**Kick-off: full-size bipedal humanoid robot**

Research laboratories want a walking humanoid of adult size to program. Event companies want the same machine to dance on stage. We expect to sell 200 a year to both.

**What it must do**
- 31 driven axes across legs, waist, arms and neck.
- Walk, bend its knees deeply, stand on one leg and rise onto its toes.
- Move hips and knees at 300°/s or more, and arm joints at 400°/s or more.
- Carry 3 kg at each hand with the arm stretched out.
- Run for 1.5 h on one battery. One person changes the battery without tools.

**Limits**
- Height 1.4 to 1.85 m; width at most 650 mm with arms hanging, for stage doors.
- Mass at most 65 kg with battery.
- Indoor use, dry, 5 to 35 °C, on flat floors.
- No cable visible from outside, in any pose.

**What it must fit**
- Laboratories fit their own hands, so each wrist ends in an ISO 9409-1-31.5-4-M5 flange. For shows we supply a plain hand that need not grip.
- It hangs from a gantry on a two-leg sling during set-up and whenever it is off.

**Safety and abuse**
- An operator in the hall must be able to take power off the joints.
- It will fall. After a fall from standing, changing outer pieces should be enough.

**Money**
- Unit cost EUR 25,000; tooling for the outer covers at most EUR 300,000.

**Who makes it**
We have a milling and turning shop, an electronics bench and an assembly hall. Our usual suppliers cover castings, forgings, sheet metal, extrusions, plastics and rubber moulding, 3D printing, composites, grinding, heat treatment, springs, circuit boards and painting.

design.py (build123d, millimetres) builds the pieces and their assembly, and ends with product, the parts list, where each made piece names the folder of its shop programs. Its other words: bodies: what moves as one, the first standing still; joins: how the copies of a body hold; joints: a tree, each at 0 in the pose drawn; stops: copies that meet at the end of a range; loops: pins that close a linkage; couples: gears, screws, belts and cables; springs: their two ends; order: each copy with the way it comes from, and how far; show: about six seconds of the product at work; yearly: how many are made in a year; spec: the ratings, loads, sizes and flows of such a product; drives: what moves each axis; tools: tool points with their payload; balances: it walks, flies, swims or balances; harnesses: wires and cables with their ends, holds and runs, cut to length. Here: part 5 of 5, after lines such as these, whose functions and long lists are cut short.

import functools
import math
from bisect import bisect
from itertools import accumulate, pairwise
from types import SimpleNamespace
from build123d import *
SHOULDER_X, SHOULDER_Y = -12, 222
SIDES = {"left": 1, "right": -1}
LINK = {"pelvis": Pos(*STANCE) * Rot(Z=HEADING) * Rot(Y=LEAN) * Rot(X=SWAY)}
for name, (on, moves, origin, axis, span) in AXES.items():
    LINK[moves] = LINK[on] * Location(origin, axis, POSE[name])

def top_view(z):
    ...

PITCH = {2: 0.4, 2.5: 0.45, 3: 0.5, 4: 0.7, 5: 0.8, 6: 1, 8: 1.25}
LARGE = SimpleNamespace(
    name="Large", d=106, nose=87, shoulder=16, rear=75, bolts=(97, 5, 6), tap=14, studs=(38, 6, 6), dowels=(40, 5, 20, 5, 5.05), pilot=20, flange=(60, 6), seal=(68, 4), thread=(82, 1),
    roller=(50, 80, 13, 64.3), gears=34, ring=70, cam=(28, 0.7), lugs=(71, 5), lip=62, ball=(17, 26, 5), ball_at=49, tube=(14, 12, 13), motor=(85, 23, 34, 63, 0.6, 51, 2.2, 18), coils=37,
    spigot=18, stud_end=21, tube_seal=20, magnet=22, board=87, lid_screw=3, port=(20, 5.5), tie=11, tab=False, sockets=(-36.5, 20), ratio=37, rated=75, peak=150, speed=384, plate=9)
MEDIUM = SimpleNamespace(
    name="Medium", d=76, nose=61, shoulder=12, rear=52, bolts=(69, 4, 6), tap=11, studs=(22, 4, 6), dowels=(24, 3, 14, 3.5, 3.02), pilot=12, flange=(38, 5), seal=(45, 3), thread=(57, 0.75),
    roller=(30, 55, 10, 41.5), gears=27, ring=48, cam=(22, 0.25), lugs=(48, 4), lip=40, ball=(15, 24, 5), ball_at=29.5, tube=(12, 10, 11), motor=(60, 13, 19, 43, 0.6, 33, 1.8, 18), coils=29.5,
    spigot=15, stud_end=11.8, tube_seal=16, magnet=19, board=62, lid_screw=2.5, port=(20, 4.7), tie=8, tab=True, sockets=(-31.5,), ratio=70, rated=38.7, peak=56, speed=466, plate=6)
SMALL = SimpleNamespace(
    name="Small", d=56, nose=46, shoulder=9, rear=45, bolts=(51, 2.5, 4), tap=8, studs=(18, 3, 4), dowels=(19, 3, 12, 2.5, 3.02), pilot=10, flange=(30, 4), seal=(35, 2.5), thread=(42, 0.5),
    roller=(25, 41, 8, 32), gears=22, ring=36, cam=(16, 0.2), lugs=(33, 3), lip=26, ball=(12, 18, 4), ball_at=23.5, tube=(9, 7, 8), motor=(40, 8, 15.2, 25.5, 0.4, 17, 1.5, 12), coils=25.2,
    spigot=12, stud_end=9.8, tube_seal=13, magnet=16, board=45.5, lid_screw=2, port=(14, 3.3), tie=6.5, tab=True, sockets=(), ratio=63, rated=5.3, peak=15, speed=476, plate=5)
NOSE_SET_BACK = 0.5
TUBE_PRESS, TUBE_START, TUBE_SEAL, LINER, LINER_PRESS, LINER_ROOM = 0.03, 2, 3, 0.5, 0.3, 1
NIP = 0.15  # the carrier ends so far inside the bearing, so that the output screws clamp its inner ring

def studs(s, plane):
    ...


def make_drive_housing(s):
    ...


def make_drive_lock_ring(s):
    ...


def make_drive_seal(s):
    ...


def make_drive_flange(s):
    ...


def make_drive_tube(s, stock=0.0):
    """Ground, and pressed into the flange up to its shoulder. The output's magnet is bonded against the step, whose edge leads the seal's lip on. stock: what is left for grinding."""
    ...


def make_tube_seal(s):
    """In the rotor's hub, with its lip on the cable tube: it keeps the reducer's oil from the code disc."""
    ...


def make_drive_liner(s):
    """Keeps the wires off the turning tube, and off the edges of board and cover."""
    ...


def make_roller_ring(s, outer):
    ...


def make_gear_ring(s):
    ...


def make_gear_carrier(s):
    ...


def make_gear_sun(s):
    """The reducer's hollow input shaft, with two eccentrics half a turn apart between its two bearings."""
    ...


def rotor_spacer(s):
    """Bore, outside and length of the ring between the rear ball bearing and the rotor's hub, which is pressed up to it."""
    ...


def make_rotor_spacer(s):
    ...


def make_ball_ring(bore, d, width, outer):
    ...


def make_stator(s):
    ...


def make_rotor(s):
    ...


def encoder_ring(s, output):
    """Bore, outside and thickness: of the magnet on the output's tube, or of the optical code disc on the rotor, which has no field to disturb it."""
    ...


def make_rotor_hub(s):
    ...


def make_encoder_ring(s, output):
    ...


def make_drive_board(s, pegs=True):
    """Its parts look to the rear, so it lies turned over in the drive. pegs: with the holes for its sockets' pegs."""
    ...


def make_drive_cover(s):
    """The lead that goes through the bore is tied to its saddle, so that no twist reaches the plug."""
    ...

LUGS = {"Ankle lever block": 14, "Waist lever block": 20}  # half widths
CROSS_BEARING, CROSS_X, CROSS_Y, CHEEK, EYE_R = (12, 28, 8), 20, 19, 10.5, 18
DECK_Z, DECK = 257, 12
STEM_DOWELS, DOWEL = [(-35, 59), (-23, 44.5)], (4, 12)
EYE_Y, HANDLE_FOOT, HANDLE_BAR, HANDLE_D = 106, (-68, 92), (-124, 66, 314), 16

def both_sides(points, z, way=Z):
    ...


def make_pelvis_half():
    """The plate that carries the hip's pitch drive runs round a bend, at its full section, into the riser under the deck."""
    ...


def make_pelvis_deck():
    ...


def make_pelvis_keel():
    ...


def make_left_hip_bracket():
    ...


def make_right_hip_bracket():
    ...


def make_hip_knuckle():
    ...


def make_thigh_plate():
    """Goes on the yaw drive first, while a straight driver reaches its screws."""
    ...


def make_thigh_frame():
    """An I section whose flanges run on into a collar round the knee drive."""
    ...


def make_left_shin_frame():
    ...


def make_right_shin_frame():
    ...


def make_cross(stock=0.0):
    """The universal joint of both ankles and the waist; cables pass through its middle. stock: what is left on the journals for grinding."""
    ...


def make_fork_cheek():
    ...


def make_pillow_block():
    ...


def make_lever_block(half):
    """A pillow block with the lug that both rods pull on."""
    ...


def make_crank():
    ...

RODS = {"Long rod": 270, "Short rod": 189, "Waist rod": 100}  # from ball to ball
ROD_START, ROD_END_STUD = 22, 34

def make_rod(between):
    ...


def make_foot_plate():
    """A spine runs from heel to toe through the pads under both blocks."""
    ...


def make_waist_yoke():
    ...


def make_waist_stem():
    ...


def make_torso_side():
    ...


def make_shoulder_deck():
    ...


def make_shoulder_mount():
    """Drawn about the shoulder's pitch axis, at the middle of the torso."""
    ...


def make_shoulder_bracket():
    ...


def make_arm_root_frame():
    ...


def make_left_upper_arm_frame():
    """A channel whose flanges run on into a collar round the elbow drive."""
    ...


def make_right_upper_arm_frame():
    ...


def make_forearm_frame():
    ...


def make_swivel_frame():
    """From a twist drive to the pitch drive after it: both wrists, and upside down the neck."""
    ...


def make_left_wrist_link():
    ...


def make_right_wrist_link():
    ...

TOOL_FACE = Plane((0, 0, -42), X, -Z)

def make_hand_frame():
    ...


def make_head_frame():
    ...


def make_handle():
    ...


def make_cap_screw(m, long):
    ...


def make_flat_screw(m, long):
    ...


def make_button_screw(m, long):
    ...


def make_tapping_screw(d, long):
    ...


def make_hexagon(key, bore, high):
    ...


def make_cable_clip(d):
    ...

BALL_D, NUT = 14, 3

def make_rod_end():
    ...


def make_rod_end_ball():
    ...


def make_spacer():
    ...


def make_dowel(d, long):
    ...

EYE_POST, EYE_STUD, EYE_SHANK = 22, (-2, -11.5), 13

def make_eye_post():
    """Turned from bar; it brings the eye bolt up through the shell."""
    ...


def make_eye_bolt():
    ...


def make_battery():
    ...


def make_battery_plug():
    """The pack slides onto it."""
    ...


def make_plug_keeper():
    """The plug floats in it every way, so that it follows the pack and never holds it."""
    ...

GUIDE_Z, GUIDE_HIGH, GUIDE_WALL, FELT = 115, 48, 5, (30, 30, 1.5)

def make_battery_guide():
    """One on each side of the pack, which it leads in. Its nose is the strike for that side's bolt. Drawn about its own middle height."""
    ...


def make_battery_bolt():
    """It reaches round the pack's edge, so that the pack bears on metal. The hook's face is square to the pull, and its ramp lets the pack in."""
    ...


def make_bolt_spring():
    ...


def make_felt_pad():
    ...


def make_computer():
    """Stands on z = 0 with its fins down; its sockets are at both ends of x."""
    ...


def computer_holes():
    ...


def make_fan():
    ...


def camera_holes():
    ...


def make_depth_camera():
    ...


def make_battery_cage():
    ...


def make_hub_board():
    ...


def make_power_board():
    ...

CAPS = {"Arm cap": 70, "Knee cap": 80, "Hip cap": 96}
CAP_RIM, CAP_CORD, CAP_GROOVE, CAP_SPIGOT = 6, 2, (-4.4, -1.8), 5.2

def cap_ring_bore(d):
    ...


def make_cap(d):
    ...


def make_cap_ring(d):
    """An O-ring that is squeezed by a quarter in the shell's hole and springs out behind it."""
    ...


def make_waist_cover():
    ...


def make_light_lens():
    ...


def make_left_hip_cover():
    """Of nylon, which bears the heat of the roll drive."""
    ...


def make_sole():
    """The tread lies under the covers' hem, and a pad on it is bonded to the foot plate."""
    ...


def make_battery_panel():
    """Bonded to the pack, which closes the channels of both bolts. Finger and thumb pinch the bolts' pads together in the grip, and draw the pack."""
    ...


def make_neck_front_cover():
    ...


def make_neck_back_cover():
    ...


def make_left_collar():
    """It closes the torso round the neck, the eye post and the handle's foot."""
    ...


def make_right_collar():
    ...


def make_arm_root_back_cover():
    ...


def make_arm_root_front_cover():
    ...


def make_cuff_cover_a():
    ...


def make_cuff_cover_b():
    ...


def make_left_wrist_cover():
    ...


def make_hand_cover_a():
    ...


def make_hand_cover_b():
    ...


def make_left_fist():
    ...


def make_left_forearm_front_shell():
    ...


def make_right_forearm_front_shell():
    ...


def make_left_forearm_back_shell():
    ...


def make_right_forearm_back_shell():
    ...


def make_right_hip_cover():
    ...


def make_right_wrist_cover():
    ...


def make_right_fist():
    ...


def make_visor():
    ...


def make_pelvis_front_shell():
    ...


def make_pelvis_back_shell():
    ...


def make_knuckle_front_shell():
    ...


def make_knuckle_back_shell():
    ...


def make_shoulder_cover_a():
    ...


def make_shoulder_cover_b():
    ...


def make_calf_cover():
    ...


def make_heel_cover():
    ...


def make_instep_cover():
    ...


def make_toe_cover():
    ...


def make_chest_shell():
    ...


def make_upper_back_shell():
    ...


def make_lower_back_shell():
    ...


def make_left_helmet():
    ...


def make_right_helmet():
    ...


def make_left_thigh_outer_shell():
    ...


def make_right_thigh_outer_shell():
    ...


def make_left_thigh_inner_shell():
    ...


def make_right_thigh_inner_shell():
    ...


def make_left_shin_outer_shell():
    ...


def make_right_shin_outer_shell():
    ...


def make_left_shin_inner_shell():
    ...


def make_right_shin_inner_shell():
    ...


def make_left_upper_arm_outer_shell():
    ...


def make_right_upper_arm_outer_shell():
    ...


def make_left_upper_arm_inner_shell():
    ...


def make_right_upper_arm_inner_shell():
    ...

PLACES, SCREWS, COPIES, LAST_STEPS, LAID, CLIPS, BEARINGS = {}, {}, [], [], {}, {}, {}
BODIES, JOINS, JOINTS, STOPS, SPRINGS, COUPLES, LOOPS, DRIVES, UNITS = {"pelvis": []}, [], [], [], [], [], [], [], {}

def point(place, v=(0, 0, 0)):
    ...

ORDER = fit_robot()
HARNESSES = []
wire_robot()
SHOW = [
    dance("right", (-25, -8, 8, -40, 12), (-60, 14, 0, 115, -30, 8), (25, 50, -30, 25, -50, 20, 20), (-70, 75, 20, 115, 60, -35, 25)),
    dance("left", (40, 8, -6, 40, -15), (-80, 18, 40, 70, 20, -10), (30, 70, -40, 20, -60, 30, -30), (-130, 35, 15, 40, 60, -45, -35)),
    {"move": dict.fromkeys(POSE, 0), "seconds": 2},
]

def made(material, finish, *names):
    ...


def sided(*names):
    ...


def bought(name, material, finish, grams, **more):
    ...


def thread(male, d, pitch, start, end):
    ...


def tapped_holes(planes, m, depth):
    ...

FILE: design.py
def drive_pieces(s, motor, roller, ball, grams):
    stator, rotor, outer, inner, ring, carrier, sun, balls = grams
    gears = f"cycloidal reducer kit {s.ratio} to 1, {s.roller[1]} mm, two discs, hollow shaft on a {ball} in the carrier, {s.peak} N m peak"
    ball = "sealed ball bearing {}, {} x {} x {}".format(ball, *s.ball)
    lock = (*s.thread, (0, 0, -NOSE_SET_BACK), (0, 0, -s.flange[1]))
    pieces = {
        "stator": bought(motor, "laminated silicon steel, copper windings", "copper", stator), "rotor": bought(motor, "steel ring with neodymium magnets", "nickel", rotor),
        "roller outer ring": bought(roller, "bearing steel", "ground steel", outer), "roller inner ring": bought(roller, "bearing steel", "ground steel", inner),
        "ball outer ring": bought(ball, "bearing steel", "ground steel", round(0.7 * balls, 1)), "ball inner ring": bought(ball, "bearing steel", "ground steel", round(0.3 * balls, 1)),
        "gear ring": bought(gears, "nitrided steel", "blackened steel", ring), "gear sun": bought(gears, "case-hardened steel", "ground steel", sun),
        "gear carrier": bought(gears, "case-hardened steel", "steel", carrier, threads=tapped_holes(studs(s, top_view(-s.flange[1] - NIP)), s.studs[1], s.stud_end - s.flange[1] - NIP)),
        "gear bearing outer ring": bought(gears, "bearing steel", "ground steel", round(0.7 * balls, 1)), "gear bearing inner ring": bought(gears, "bearing steel", "ground steel", round(0.3 * balls, 1)),
        "tube seal": bought(f"rotary shaft seal {s.tube[0]} x {s.tube_seal} x {TUBE_SEAL}, without spring", "rubber NBR", "black rubber", round(0.007 * (s.tube_seal**2 - s.tube[0] ** 2), 1)),
        "drive seal": bought(f"rotary shaft seal {s.flange[0]} x {s.seal[0]} x {s.seal[1]}", "rubber NBR", "black rubber", round(s.seal[0] / 20)),
        "rotor encoder ring": bought("reflective code disc {} x {} x {}, with index".format(*encoder_ring(s, output=False)), "stainless steel 304", "chrome", round(0.022 * (s.magnet + 4), 1)),
        "output encoder ring": bought("diametral ring magnet {} x {} x {}".format(*encoder_ring(s, output=True)), "neodymium", "nickel", round(0.0177 * (s.magnet**2 - s.tube[2] ** 2), 1)),
        "rotor spacer": bought("bearing spacer {} x {} x {}".format(*rotor_spacer(s)), "steel", "steel", round(0.019 * s.ball[0] * rotor_spacer(s)[2], 1)),
        "drive liner": bought(f"PTFE tube {s.tube[1] + LINER_PRESS:g}, wall {LINER}", "PTFE", "white plastic", round(0.0033 * s.tube[1] * s.rear, 1)),
    }
    pieces = {f"{s.name} {name}": entry for name, entry in pieces.items()}
    pieces |= made("aluminium 7075-T6", DARK_METAL, *(f"{s.name} drive {p}" for p in ("housing", "cover"))) | made("aluminium 7075-T6", METAL, *(f"{s.name} {p}" for p in ("drive lock ring", "drive flange", "rotor hub")))
    pieces |= made("stainless steel 304", "stainless steel", f"{s.name} drive tube") | made("FR4", "green plastic", f"{s.name} drive board")
    pieces[f"{s.name} drive housing"]["threads"], pieces[f"{s.name} drive lock ring"]["threads"] = [thread(False, *lock)], [thread(True, *lock)]
    return pieces


METAL, DARK_METAL = "anodised aluminium", "black anodised aluminium"
SILVER, GREY, GRAPHITE, CHARCOAL, BLACK = "#b4b8bb paint", "#7b8183 paint", "#666b6e paint", "#424446 paint", "#2c2d2f paint"
ROD_END = "rod end M6, male, wide necked ball, tilts 29 degrees, 6 kN"  # a high-misalignment type; its two spacers are drawn as part of the ball
PIECES = {
    **drive_pieces(LARGE, "frameless torque motor 85 x 23, bore 51, 2.4 N m", "sealed crossed roller bearing RE5013, 20.9 kN", "6803-2RS", (464, 180, 157, 113, 195, 410, 55, 8)),
    **drive_pieces(MEDIUM, "frameless torque motor 60 x 13, bore 33, 0.65 N m", "sealed crossed roller bearing RE3010, 8.36 kN", "6802-2RS", (168, 57, 72, 48, 82, 120, 27, 7)),
    **drive_pieces(SMALL, "frameless torque motor 40 x 8, bore 17, 0.1 N m", "sealed crossed roller bearing RE2508, 3.83 kN", "6701-2RS", (61, 18, 29, 21, 40, 58, 9, 3)),
    **made("aluminium 7075-T6", METAL, "Pelvis half", "Pelvis deck", "Pelvis keel", "Hip knuckle", "Thigh plate", "Thigh frame", "Crank",
           "Torso side", "Shoulder deck", "Shoulder mount", "Shoulder bracket", "Arm root frame", "Left upper arm frame", "Right upper arm frame", "Forearm frame", "Swivel frame", "Head frame", "Eye post"),
    **made("aluminium 7075-T6", DARK_METAL, "Left hip bracket", "Right hip bracket", "Left shin frame", "Right shin frame", "Fork cheek", "Pillow block", *LUGS, "Foot plate", "Waist yoke", "Waist stem", "Left wrist link", "Right wrist link", "Hand frame", "Battery bolt"),
    **made("alloy steel 42CrMo4", "blackened steel", "Cross"),
    **made("stainless steel 303", "stainless steel", *RODS), **made("stainless steel 304", "stainless steel", "Bolt spring"),
    "Cross bearing outer ring": {"bought": "BEARING 6001"}, "Cross bearing inner ring": {"bought": "BEARING 6001"}, "Jam nut": {"bought": "ISO4035 M6"},
    "Rod end": bought(ROD_END, "zinc steel", "zinc steel", 13, threads=[thread(True, 6, 1, (0, 0, -ROD_END_STUD), (0, 0, -12))]), "Rod end ball": bought(ROD_END, "bearing steel", "chrome", 8),
    **made("aluminium 6061-T6", SILVER, "Handle"), **made("aluminium 6061-T6", "#737b80 anodised aluminium", *CAPS), **made("aluminium 5052-H32", "aluminium", "Battery cage"),
    **made("PC-ABS", SILVER, *sided(*(f"{link} {half} shell" for link in ("thigh", "shin", "upper arm") for half in ("outer", "inner"))), "Chest shell", "Upper back shell", "Knuckle front shell", "Knuckle back shell", "Heel cover", "Toe cover"),
    **made("PC-ABS", GREY, "Pelvis front shell", "Pelvis back shell", "Calf cover"), **made("PC-ABS", GRAPHITE, "Lower back shell", "Shoulder cover A", "Shoulder cover B", *sided("helmet")), **made("PC-ABS", CHARCOAL, "Instep cover"),
    **made("PA12", SILVER, "Arm root front cover", "Arm root back cover"), **made("PA12", GREY, *sided("forearm front shell", "forearm back shell", "hip cover"), "Cuff cover A", "Cuff cover B"),
    **made("PA12", GRAPHITE, "Battery panel"), **made("PA12", BLACK, "Visor", "Waist cover"),
    **made("PA12", CHARCOAL, "Neck front cover", "Neck back cover", "Hand cover A", "Hand cover B", *sided("collar", "wrist cover", "fist")),
    **made("rubber NR", "black rubber", "Sole"), **made("acrylic", "white plastic", "Light lens"), **made("FR4", "green plastic", "Elbow drive board", "Hub board", "Power board"),
    "Battery": bought("lithium-ion battery pack 48 V 9.5 Ah, 13S3P of high-rate cells, with protection board, thermistor, slow 30 A fuse and power switch", "cells in a PC-ABS V0 case", "black plastic", 2400),
    "Computer": bought("embedded computer 12 V 25 W in a finned case, with terminated CAN FD ports, USB, Ethernet and Wi-Fi", "aluminium", DARK_METAL, 330, threads=tapped_holes(computer_holes(), 3, 8)),
    "Depth camera": bought("stereo depth camera 5 V 2 W, USB-C", "aluminium", DARK_METAL, 60, threads=tapped_holes(camera_holes(), 3, 6)),
    "Fan": bought("cooling fan 12 V 1 W, 40 mm frame", "PBT-GF30", "black plastic", 12), "Spacer": bought("nylon spacer 6 x 3.2 x 4", "PA6", "white plastic", 0.1),
    "Battery plug": bought("XT60E panel connector, male", "PA66, gilt brass", "yellow plastic", 7),
    **{f"Cable clip {d}": bought(f"adhesive cable clip for {d} mm", "PA66", "black plastic", 0.3) for d in (3, 5, 6)},
    "Felt pad": bought("adhesive felt pad {} x {} x {}".format(*FELT), "felt", "black felt", 0.4), **made("PA12", "black plastic", "Battery guide", "Plug keeper"),
    "Eye bolt": bought("eye bolt DIN580 M8, 140 kg, steel C15E, zinc-plated", "forged steel C15E", "zinc steel", 47, threads=[thread(True, 8, PITCH[8], (0, 0, -EYE_SHANK), (0, 0, 0))]),
    **{f"{name} ring": {"bought": f"ORING {cap_ring_bore(d)}x{CAP_CORD}"} for name, d in CAPS.items()}, "Dowel": {"bought": f"ISO2338 {DOWEL[0]}x{DOWEL[1]}"},
    **SCREWS,
}
PIECES["Eye post"]["threads"] = [thread(True, 8, PITCH[8], *[(0, 0, z) for z in EYE_STUD])]
PIECES["Shoulder deck"]["threads"] = tapped_holes(both_sides([(SHOULDER_X, EYE_Y)], DECK_Z + DECK), 8, DECK)


def copies(name, piece):
    return [type(piece)(piece.wrapped.Moved(place.wrapped)) for place in PLACES[name]]


if __name__ == "__main__":
    assembly = Compound(children=[
        *copies("Large stator", make_stator(LARGE)),  # Large stator
        *copies("Large rotor", make_rotor(LARGE)),  # Large rotor
        *copies("Large roller outer ring", make_roller_ring(LARGE, outer=True)),  # Large roller outer ring
        *copies("Large roller inner ring", make_roller_ring(LARGE, outer=False)),  # Large roller inner ring
        *copies("Large ball outer ring", make_ball_ring(*LARGE.ball, outer=True)),  # Large ball outer ring
        *copies("Large ball inner ring", make_ball_ring(*LARGE.ball, outer=False)),  # Large ball inner ring
        *copies("Large gear ring", make_gear_ring(LARGE)),  # Large gear ring
        *copies("Large gear sun", make_gear_sun(LARGE)),  # Large gear sun
        *copies("Large gear carrier", make_gear_carrier(LARGE)),  # Large gear carrier
        *copies("Large gear bearing outer ring", make_ball_ring(*LARGE.ball, outer=True)),  # Large gear bearing outer ring
        *copies("Large gear bearing inner ring", make_ball_ring(*LARGE.ball, outer=False)),  # Large gear bearing inner ring
        *copies("Large drive seal", make_drive_seal(LARGE)),  # Large drive seal
        *copies("Large tube seal", make_tube_seal(LARGE)),  # Large tube seal
        *copies("Large rotor encoder ring", make_encoder_ring(LARGE, output=False)),  # Large rotor encoder ring
        *copies("Large output encoder ring", make_encoder_ring(LARGE, output=True)),  # Large output encoder ring
        *copies("Large drive housing", make_drive_housing(LARGE)),  # Large drive housing
        *copies("Large drive cover", make_drive_cover(LARGE)),  # Large drive cover
        *copies("Large drive lock ring", make_drive_lock_ring(LARGE)),  # Large drive lock ring
        *copies("Large drive flange", make_drive_flange(LARGE)),  # Large drive flange
        *copies("Large rotor hub", make_rotor_hub(LARGE)),  # Large rotor hub
        *copies("Large drive tube", make_drive_tube(LARGE)),  # Large drive tube
        *copies("Large drive board", make_drive_board(LARGE)),  # Large drive board
        *copies("Medium stator", make_stator(MEDIUM)),  # Medium stator
        *copies("Medium rotor", make_rotor(MEDIUM)),  # Medium rotor
        *copies("Medium roller outer ring", make_roller_ring(MEDIUM, outer=True)),  # Medium roller outer ring
        *copies("Medium roller inner ring", make_roller_ring(MEDIUM, outer=False)),  # Medium roller inner ring
        *copies("Medium ball outer ring", make_ball_ring(*MEDIUM.ball, outer=True)),  # Medium ball outer ring
        *copies("Medium ball inner ring", make_ball_ring(*MEDIUM.ball, outer=False)),  # Medium ball inner ring
        *copies("Medium gear ring", make_gear_ring(MEDIUM)),  # Medium gear ring
        *copies("Medium gear sun", make_gear_sun(MEDIUM)),  # Medium gear sun
        *copies("Medium gear carrier", make_gear_carrier(MEDIUM)),  # Medium gear carrier
        *copies("Medium gear bearing outer ring", make_ball_ring(*MEDIUM.ball, outer=True)),  # Medium gear bearing outer ring
        *copies("Medium gear bearing inner ring", make_ball_ring(*MEDIUM.ball, outer=False)),  # Medium gear bearing inner ring
        *copies("Medium drive seal", make_drive_seal(MEDIUM)),  # Medium drive seal
        *copies("Medium tube seal", make_tube_seal(MEDIUM)),  # Medium tube seal
        *copies("Medium rotor encoder ring", make_encoder_ring(MEDIUM, output=False)),  # Medium rotor encoder ring
        *copies("Medium output encoder ring", make_encoder_ring(MEDIUM, output=True)),  # Medium output encoder ring
        *copies("Medium drive housing", make_drive_housing(MEDIUM)),  # Medium drive housing
        *copies("Medium drive cover", make_drive_cover(MEDIUM)),  # Medium drive cover
        *copies("Medium drive lock ring", make_drive_lock_ring(MEDIUM)),  # Medium drive lock ring
        *copies("Medium drive flange", make_drive_flange(MEDIUM)),  # Medium drive flange
        *copies("Medium rotor hub", make_rotor_hub(MEDIUM)),  # Medium rotor hub
        *copies("Medium drive tube", make_drive_tube(MEDIUM)),  # Medium drive tube
        *copies("Medium drive board", make_drive_board(MEDIUM)),  # Medium drive board
        *copies("Elbow drive board", make_drive_board(MEDIUM, pegs=False)),  # Elbow drive board
        *copies("Small stator", make_stator(SMALL)),  # Small stator
        *copies("Small rotor", make_rotor(SMALL)),  # Small rotor
        *copies("Small roller outer ring", make_roller_ring(SMALL, outer=True)),  # Small roller outer ring
        *copies("Small roller inner ring", make_roller_ring(SMALL, outer=False)),  # Small roller inner ring
        *copies("Small ball outer ring", make_ball_ring(*SMALL.ball, outer=True)),  # Small ball outer ring
        *copies("Small ball inner ring", make_ball_ring(*SMALL.ball, outer=False)),  # Small ball inner ring
        *copies("Small gear ring", make_gear_ring(SMALL)),  # Small gear ring
        *copies("Small gear sun", make_gear_sun(SMALL)),  # Small gear sun
        *copies("Small gear carrier", make_gear_carrier(SMALL)),  # Small gear carrier
        *copies("Small gear bearing outer ring", make_ball_ring(*SMALL.ball, outer=True)),  # Small gear bearing outer ring
        *copies("Small gear bearing inner ring", make_ball_ring(*SMALL.ball, outer=False)),  # Small gear bearing inner ring
        *copies("Small drive seal", make_drive_seal(SMALL)),  # Small drive seal
        *copies("Small tube seal", make_tube_seal(SMALL)),  # Small tube seal
        *copies("Small rotor encoder ring", make_encoder_ring(SMALL, output=False)),  # Small rotor encoder ring
        *copies("Small output encoder ring", make_encoder_ring(SMALL, output=True)),  # Small output encoder ring
        *copies("Small drive housing", make_drive_housing(SMALL)),  # Small drive housing
        *copies("Small drive cover", make_drive_cover(SMALL)),  # Small drive cover
        *copies("Small drive lock ring", make_drive_lock_ring(SMALL)),  # Small drive lock ring
        *copies("Small drive flange", make_drive_flange(SMALL)),  # Small drive flange
        *copies("Small rotor hub", make_rotor_hub(SMALL)),  # Small rotor hub
        *copies("Small drive tube", make_drive_tube(SMALL)),  # Small drive tube
        *copies("Small drive board", make_drive_board(SMALL)),  # Small drive board
        *copies("Pelvis half", make_pelvis_half()),  # Pelvis half
        *copies("Pelvis deck", make_pelvis_deck()),  # Pelvis deck
        *copies("Pelvis keel", make_pelvis_keel()),  # Pelvis keel
        *copies("Left hip bracket", make_left_hip_bracket()),  # Left hip bracket
        *copies("Right hip bracket", make_right_hip_bracket()),  # Right hip bracket
        *copies("Hip knuckle", make_hip_knuckle()),  # Hip knuckle
        *copies("Thigh plate", make_thigh_plate()),  # Thigh plate
        *copies("Thigh frame", make_thigh_frame()),  # Thigh frame
        *copies("Crank", make_crank()),  # Crank
        *copies("Torso side", make_torso_side()),  # Torso side
        *copies("Shoulder deck", make_shoulder_deck()),  # Shoulder deck
        *copies("Shoulder mount", make_shoulder_mount()),  # Shoulder mount
        *copies("Shoulder bracket", make_shoulder_bracket()),  # Shoulder bracket
        *copies("Arm root frame", make_arm_root_frame()),  # Arm root frame
        *copies("Left upper arm frame", make_left_upper_arm_frame()),  # Left upper arm frame
        *copies("Right upper arm frame", make_right_upper_arm_frame()),  # Right upper arm frame
        *copies("Forearm frame", make_forearm_frame()),  # Forearm frame
        *copies("Swivel frame", make_swivel_frame()),  # Swivel frame
        *copies("Head frame", make_head_frame()),  # Head frame
        *copies("Eye post", make_eye_post()),  # Eye post
        *copies("Left shin frame", make_left_shin_frame()),  # Left shin frame
        *copies("Right shin frame", make_right_shin_frame()),  # Right shin frame
        *copies("Fork cheek", make_fork_cheek()),  # Fork cheek
        *copies("Pillow block", make_pillow_block()),  # Pillow block
        *copies("Ankle lever block", make_lever_block(LUGS["Ankle lever block"])),  # Ankle lever block
        *copies("Waist lever block", make_lever_block(LUGS["Waist lever block"])),  # Waist lever block
        *copies("Foot plate", make_foot_plate()),  # Foot plate
        *copies("Waist yoke", make_waist_yoke()),  # Waist yoke
        *copies("Waist stem", make_waist_stem()),  # Waist stem
        *copies("Left wrist link", make_left_wrist_link()),  # Left wrist link
        *copies("Right wrist link", make_right_wrist_link()),  # Right wrist link
        *copies("Hand frame", make_hand_frame()),  # Hand frame
        *copies("Cross", make_cross()),  # Cross
        *copies("Long rod", make_rod(RODS["Long rod"])),  # Long rod
        *copies("Short rod", make_rod(RODS["Short rod"])),  # Short rod
        *copies("Waist rod", make_rod(RODS["Waist rod"])),  # Waist rod
        *copies("Cross bearing outer ring", make_ball_ring(*CROSS_BEARING, outer=True)),  # Cross bearing outer ring
        *copies("Cross bearing inner ring", make_ball_ring(*CROSS_BEARING, outer=False)),  # Cross bearing inner ring
        *copies("Jam nut", make_hexagon(10, 6, NUT)),  # Jam nut
        *copies("Rod end", make_rod_end()),  # Rod end
        *copies("Rod end ball", make_rod_end_ball()),  # Rod end ball
        *copies("Handle", make_handle()),  # Handle
        *copies("Arm cap", make_cap(CAPS["Arm cap"])),  # Arm cap
        *copies("Knee cap", make_cap(CAPS["Knee cap"])),  # Knee cap
        *copies("Hip cap", make_cap(CAPS["Hip cap"])),  # Hip cap
        *copies("Battery cage", make_battery_cage()),  # Battery cage
        *copies("Left thigh outer shell", make_left_thigh_outer_shell()),  # Left thigh outer shell
        *copies("Right thigh outer shell", make_right_thigh_outer_shell()),  # Right thigh outer shell
        *copies("Left thigh inner shell", make_left_thigh_inner_shell()),  # Left thigh inner shell
        *copies("Right thigh inner shell", make_right_thigh_inner_shell()),  # Right thigh inner shell
        *copies("Left shin outer shell", make_left_shin_outer_shell()),  # Left shin outer shell
        *copies("Right shin outer shell", make_right_shin_outer_shell()),  # Right shin outer shell
        *copies("Left shin inner shell", make_left_shin_inner_shell()),  # Left shin inner shell
        *copies("Right shin inner shell", make_right_shin_inner_shell()),  # Right shin inner shell
        *copies("Left upper arm outer shell", make_left_upper_arm_outer_shell()),  # Left upper arm outer shell
        *copies("Right upper arm outer shell", make_right_upper_arm_outer_shell()),  # Right upper arm outer shell
        *copies("Left upper arm inner shell", make_left_upper_arm_inner_shell()),  # Left upper arm inner shell
        *copies("Right upper arm inner shell", make_right_upper_arm_inner_shell()),  # Right upper arm inner shell
        *copies("Chest shell", make_chest_shell()),  # Chest shell
        *copies("Upper back shell", make_upper_back_shell()),  # Upper back shell
        *copies("Pelvis front shell", make_pelvis_front_shell()),  # Pelvis front shell
        *copies("Pelvis back shell", make_pelvis_back_shell()),  # Pelvis back shell
        *copies("Lower back shell", make_lower_back_shell()),  # Lower back shell
        *copies("Left helmet", make_left_helmet()),  # Left helmet
        *copies("Right helmet", make_right_helmet()),  # Right helmet
        *copies("Knuckle front shell", make_knuckle_front_shell()),  # Knuckle front shell
        *copies("Knuckle back shell", make_knuckle_back_shell()),  # Knuckle back shell
        *copies("Arm root front cover", make_arm_root_front_cover()),  # Arm root front cover
        *copies("Arm root back cover", make_arm_root_back_cover()),  # Arm root back cover
        *copies("Left forearm front shell", make_left_forearm_front_shell()),  # Left forearm front shell
        *copies("Right forearm front shell", make_right_forearm_front_shell()),  # Right forearm front shell
        *copies("Left forearm back shell", make_left_forearm_back_shell()),  # Left forearm back shell
        *copies("Right forearm back shell", make_right_forearm_back_shell()),  # Right forearm back shell
        *copies("Left hip cover", make_left_hip_cover()),  # Left hip cover
        *copies("Right hip cover", make_right_hip_cover()),  # Right hip cover
        *copies("Calf cover", make_calf_cover()),  # Calf cover
        *copies("Shoulder cover A", make_shoulder_cover_a()),  # Shoulder cover A
        *copies("Shoulder cover B", make_shoulder_cover_b()),  # Shoulder cover B
        *copies("Heel cover", make_heel_cover()),  # Heel cover
        *copies("Toe cover", make_toe_cover()),  # Toe cover
        *copies("Cuff cover A", make_cuff_cover_a()),  # Cuff cover A
        *copies("Cuff cover B", make_cuff_cover_b()),  # Cuff cover B
        *copies("Battery panel", make_battery_panel()),  # Battery panel
        *copies("Left wrist cover", make_left_wrist_cover()),  # Left wrist cover
        *copies("Right wrist cover", make_right_wrist_cover()),  # Right wrist cover
        *copies("Visor", make_visor()),  # Visor
        *copies("Waist cover", make_waist_cover()),  # Waist cover
        *copies("Left collar", make_left_collar()),  # Left collar

        *copies("Right collar", make_right_collar()),  # Right collar
        *copies("Neck front cover", make_neck_front_cover()),  # Neck front cover
        *copies("Neck back cover", make_neck_back_cover()),  # Neck back cover
        *copies("Instep cover", make_instep_cover()),  # Instep cover
        *copies("Hand cover A", make_hand_cover_a()),  # Hand cover A
        *copies("Hand cover B", make_hand_cover_b()),  # Hand cover B
        *copies("Left fist", make_left_fist()),  # Left fist
        *copies("Right fist", make_right_fist()),  # Right fist
        *copies("Sole", make_sole()),  # Sole
        *copies("Light lens", make_light_lens()),  # Light lens
        *copies("Hub board", make_hub_board()),  # Hub board
        *copies("Power board", make_power_board()),  # Power board
        *copies("Battery", make_battery()),  # Battery
        *copies("Computer", make_computer()),  # Computer
        *copies("Depth camera", make_depth_camera()),  # Depth camera
        *copies("Fan", make_fan()),  # Fan
        *copies("Spacer", make_spacer()),  # Spacer
        *copies("Battery plug", make_battery_plug()),  # Battery plug
        *copies("Plug keeper", make_plug_keeper()),  # Plug keeper
        *copies("Battery guide", make_battery_guide()),  # Battery guide
        *copies("Battery bolt", make_battery_bolt()),  # Battery bolt
        *copies("Bolt spring", make_bolt_spring()),  # Bolt spring
        *copies("Felt pad", make_felt_pad()),  # Felt pad
        *copies("Cable clip 6", make_cable_clip(6)),  # Cable clip 6
        *copies("Cable clip 3", make_cable_clip(3)),  # Cable clip 3
        *copies("Cable clip 5", make_cable_clip(5)),  # Cable clip 5
        *copies("Large drive liner", make_drive_liner(LARGE)),  # Large drive liner
        *copies("Medium drive liner", make_drive_liner(MEDIUM)),  # Medium drive liner
        *copies("Small drive liner", make_drive_liner(SMALL)),  # Small drive liner
        *copies("Large rotor spacer", make_rotor_spacer(LARGE)),  # Large rotor spacer
        *copies("Medium rotor spacer", make_rotor_spacer(MEDIUM)),  # Medium rotor spacer
        *copies("Small rotor spacer", make_rotor_spacer(SMALL)),  # Small rotor spacer
        *copies("Eye bolt", make_eye_bolt()),  # Eye bolt
        *copies("Arm cap ring", make_cap_ring(CAPS["Arm cap"])),  # Arm cap ring
        *copies("Knee cap ring", make_cap_ring(CAPS["Knee cap"])),  # Knee cap ring
        *copies("Hip cap ring", make_cap_ring(CAPS["Hip cap"])),  # Hip cap ring
        *copies("Dowel", make_dowel(*DOWEL)),  # Dowel
        *copies("Dowel 3x10", make_dowel(3, 10)),  # Dowel 3x10
        *copies("Cap screw M6x16", make_cap_screw(6, 16)),  # Cap screw M6x16
        *copies("Dowel 3x12", make_dowel(3, 12)),  # Dowel 3x12
        *copies("Dowel 3x14", make_dowel(3, 14)),  # Dowel 3x14
        *copies("Dowel 5x20", make_dowel(5, 20)),  # Dowel 5x20
        *copies("Cap screw M2x6", make_cap_screw(2, 6)),  # Cap screw M2x6
        *copies("Cap screw M3x10", make_cap_screw(3, 10)),  # Cap screw M3x10
        *copies("Cap screw M3x8", make_cap_screw(3, 8)),  # Cap screw M3x8
        *copies("Cap screw M5x20", make_cap_screw(5, 20)),  # Cap screw M5x20
        *copies("Flat screw M6x25", make_flat_screw(6, 25)),  # Flat screw M6x25
        *copies("Cap screw M5x25", make_cap_screw(5, 25)),  # Cap screw M5x25
        *copies("Flat screw M6x30", make_flat_screw(6, 30)),  # Flat screw M6x30
        *copies("Cap screw M2.5x8", make_cap_screw(2.5, 8)),  # Cap screw M2.5x8
        *copies("Cap screw M4x16", make_cap_screw(4, 16)),  # Cap screw M4x16
        *copies("Flat screw M4x16", make_flat_screw(4, 16)),  # Flat screw M4x16
        *copies("Flat screw M4x18", make_flat_screw(4, 18)),  # Flat screw M4x18
        *copies("Button screw M6x22", make_button_screw(6, 22)),  # Button screw M6x22
        *copies("Button screw M6x25", make_button_screw(6, 25)),  # Button screw M6x25
        *copies("Cap screw M5x16", make_cap_screw(5, 16)),  # Cap screw M5x16
        *copies("Cap screw M5x14", make_cap_screw(5, 14)),  # Cap screw M5x14
        *copies("Tapping screw 4.2x16", make_tapping_screw(4.2, 16)),  # Tapping screw 4.2x16
        *copies("Cap screw M4x14", make_cap_screw(4, 14)),  # Cap screw M4x14
        *copies("Flat screw M5x16", make_flat_screw(5, 16)),  # Flat screw M5x16
        *copies("Cap screw M3x12", make_cap_screw(3, 12)),  # Cap screw M3x12
        *copies("Cap screw M3x16", make_cap_screw(3, 16)),  # Cap screw M3x16
        *copies("Cap screw M6x20", make_cap_screw(6, 20)),  # Cap screw M6x20
        *copies("Cap screw M2x8", make_cap_screw(2, 8)),  # Cap screw M2x8
        *copies("Cap screw M2.5x12", make_cap_screw(2.5, 12)),  # Cap screw M2.5x12
        *copies("Cap screw M3x6", make_cap_screw(3, 6)),  # Cap screw M3x6
        *copies("Flat screw M3x8", make_flat_screw(3, 8)),  # Flat screw M3x8
        *copies("Flat screw M3x10", make_flat_screw(3, 10)),  # Flat screw M3x10
        *copies("Cap screw M4x20", make_cap_screw(4, 20)),  # Cap screw M4x20
        *copies("Cap screw M2.5x20", make_cap_screw(2.5, 20)),  # Cap screw M2.5x20
        *copies("Flat screw M3x14", make_flat_screw(3, 14)),  # Flat screw M3x14
        *copies("Cap screw M2.5x16", make_cap_screw(2.5, 16)),  # Cap screw M2.5x16
        *copies("Cap screw M3x5", make_cap_screw(3, 5)),  # Cap screw M3x5
        *copies("Cap screw M8x20", make_cap_screw(8, 20)),  # Cap screw M8x20
    ])

product = {
    "name": "Full-size bipedal humanoid robot, 31 axes",
    "yearly": 200,
    "pieces": PIECES,
    "bodies": BODIES,
    # Screws, lock rings and eye posts in metal get medium threadlocker, and rotor hubs retaining compound; neither is listed
    # Seals, liners, O-rings and the reducer kits' own seats are drawn as fitted, without their oversize
    "joins": JOINS,
    "joints": JOINTS,
    "stops": STOPS,
    "springs": SPRINGS,
    "loops": LOOPS,
    "couples": COUPLES,
    # Torques are the motors' times the ratio at 85 %. The controller holds the medium motors to 0.94 N m, their reducers' peak. Those of ankles and waist hold with level cranks
    "drives": DRIVES,
    "tools": [{"on": f"Hand frame-{k + 1}", "at": point(LINK[f"{side} hand"], TOOL_FACE.origin), "payload_kg": 3} for k, side in enumerate(SIDES)],
    "balances": True,
    "order": ORDER,
    # VBAT 48 V, 30 A: from the pack (switch, slow 30 A fuse) by the battery harness to the power board.
    # +48V: from VBAT through two soft-starting switches in series (Q1, Q2), of which Q1 trips at 100 A. When the hand-held wireless stop is pressed or lost, the drives damp for 0.5 s; then a timer opens one switch and the board's controller the other.
    # A chopper (Q3, 5 ohms) takes the braking energy above 57.5 V. It lies behind a slow 4 A fuse and a 133 C thermal cut-off between its resistors; the controller watches Q3 and opens Q1 if it stays on.
    # Every fuse is smaller than the contacts and wires behind it. Trunk to the hub: 25 A, on XT60 (30 A) and AWG12. Each hip pitch drive, the rest of each leg, each arm and the waist pair: 15 A, waist yaw 10 A,
    # all on four Micro-Fit contacts (20 A) and four AWG22 a pole. Each wrist 2.5 A (on the elbow's board) and the neck 2 A, on JST XA (3 A) and AWG24. The fans 1 A, on JST PH (2 A).
    # Each drive's board (DRV8353, six MOSFETs) takes its motor's leads and carries both encoders and a thermistor; that link's harness brings 48 V and CAN FD. There are no brakes.
    # A large, a medium and a small drive draw 2.6, 0.8 and 0.8 A stalled at peak torque, and 13, 8 and 1.2 A at rated torque and full speed. Every branch bears all its drives stalled (leg 9.4 A, arm 5.6 A), or any one at full power.
    # From the drives' measured currents the controller holds each branch, the trunk and the pack to 90 % of their fuses (RMS over 2 s), by slowing the move; two drives of a branch at full power last 0.5 s in a leg and 1.4 s in an arm.
    # Each bus is terminated at the computer and on its last drive.
    # +12V, 5 A: from VBAT by the power board's converter to both computers and both fans. 5 V, 0.4 A: from each computer by USB to a depth camera. 3.3 V is made on each board; the inertial sensor is on the hub.
    "harnesses": HARNESSES,
    "show": SHOW,
    "spec": {"grams": 55000, "volts": 48, "watts": 280, "run_hours": 1.5},  # the watts are an estimate
}
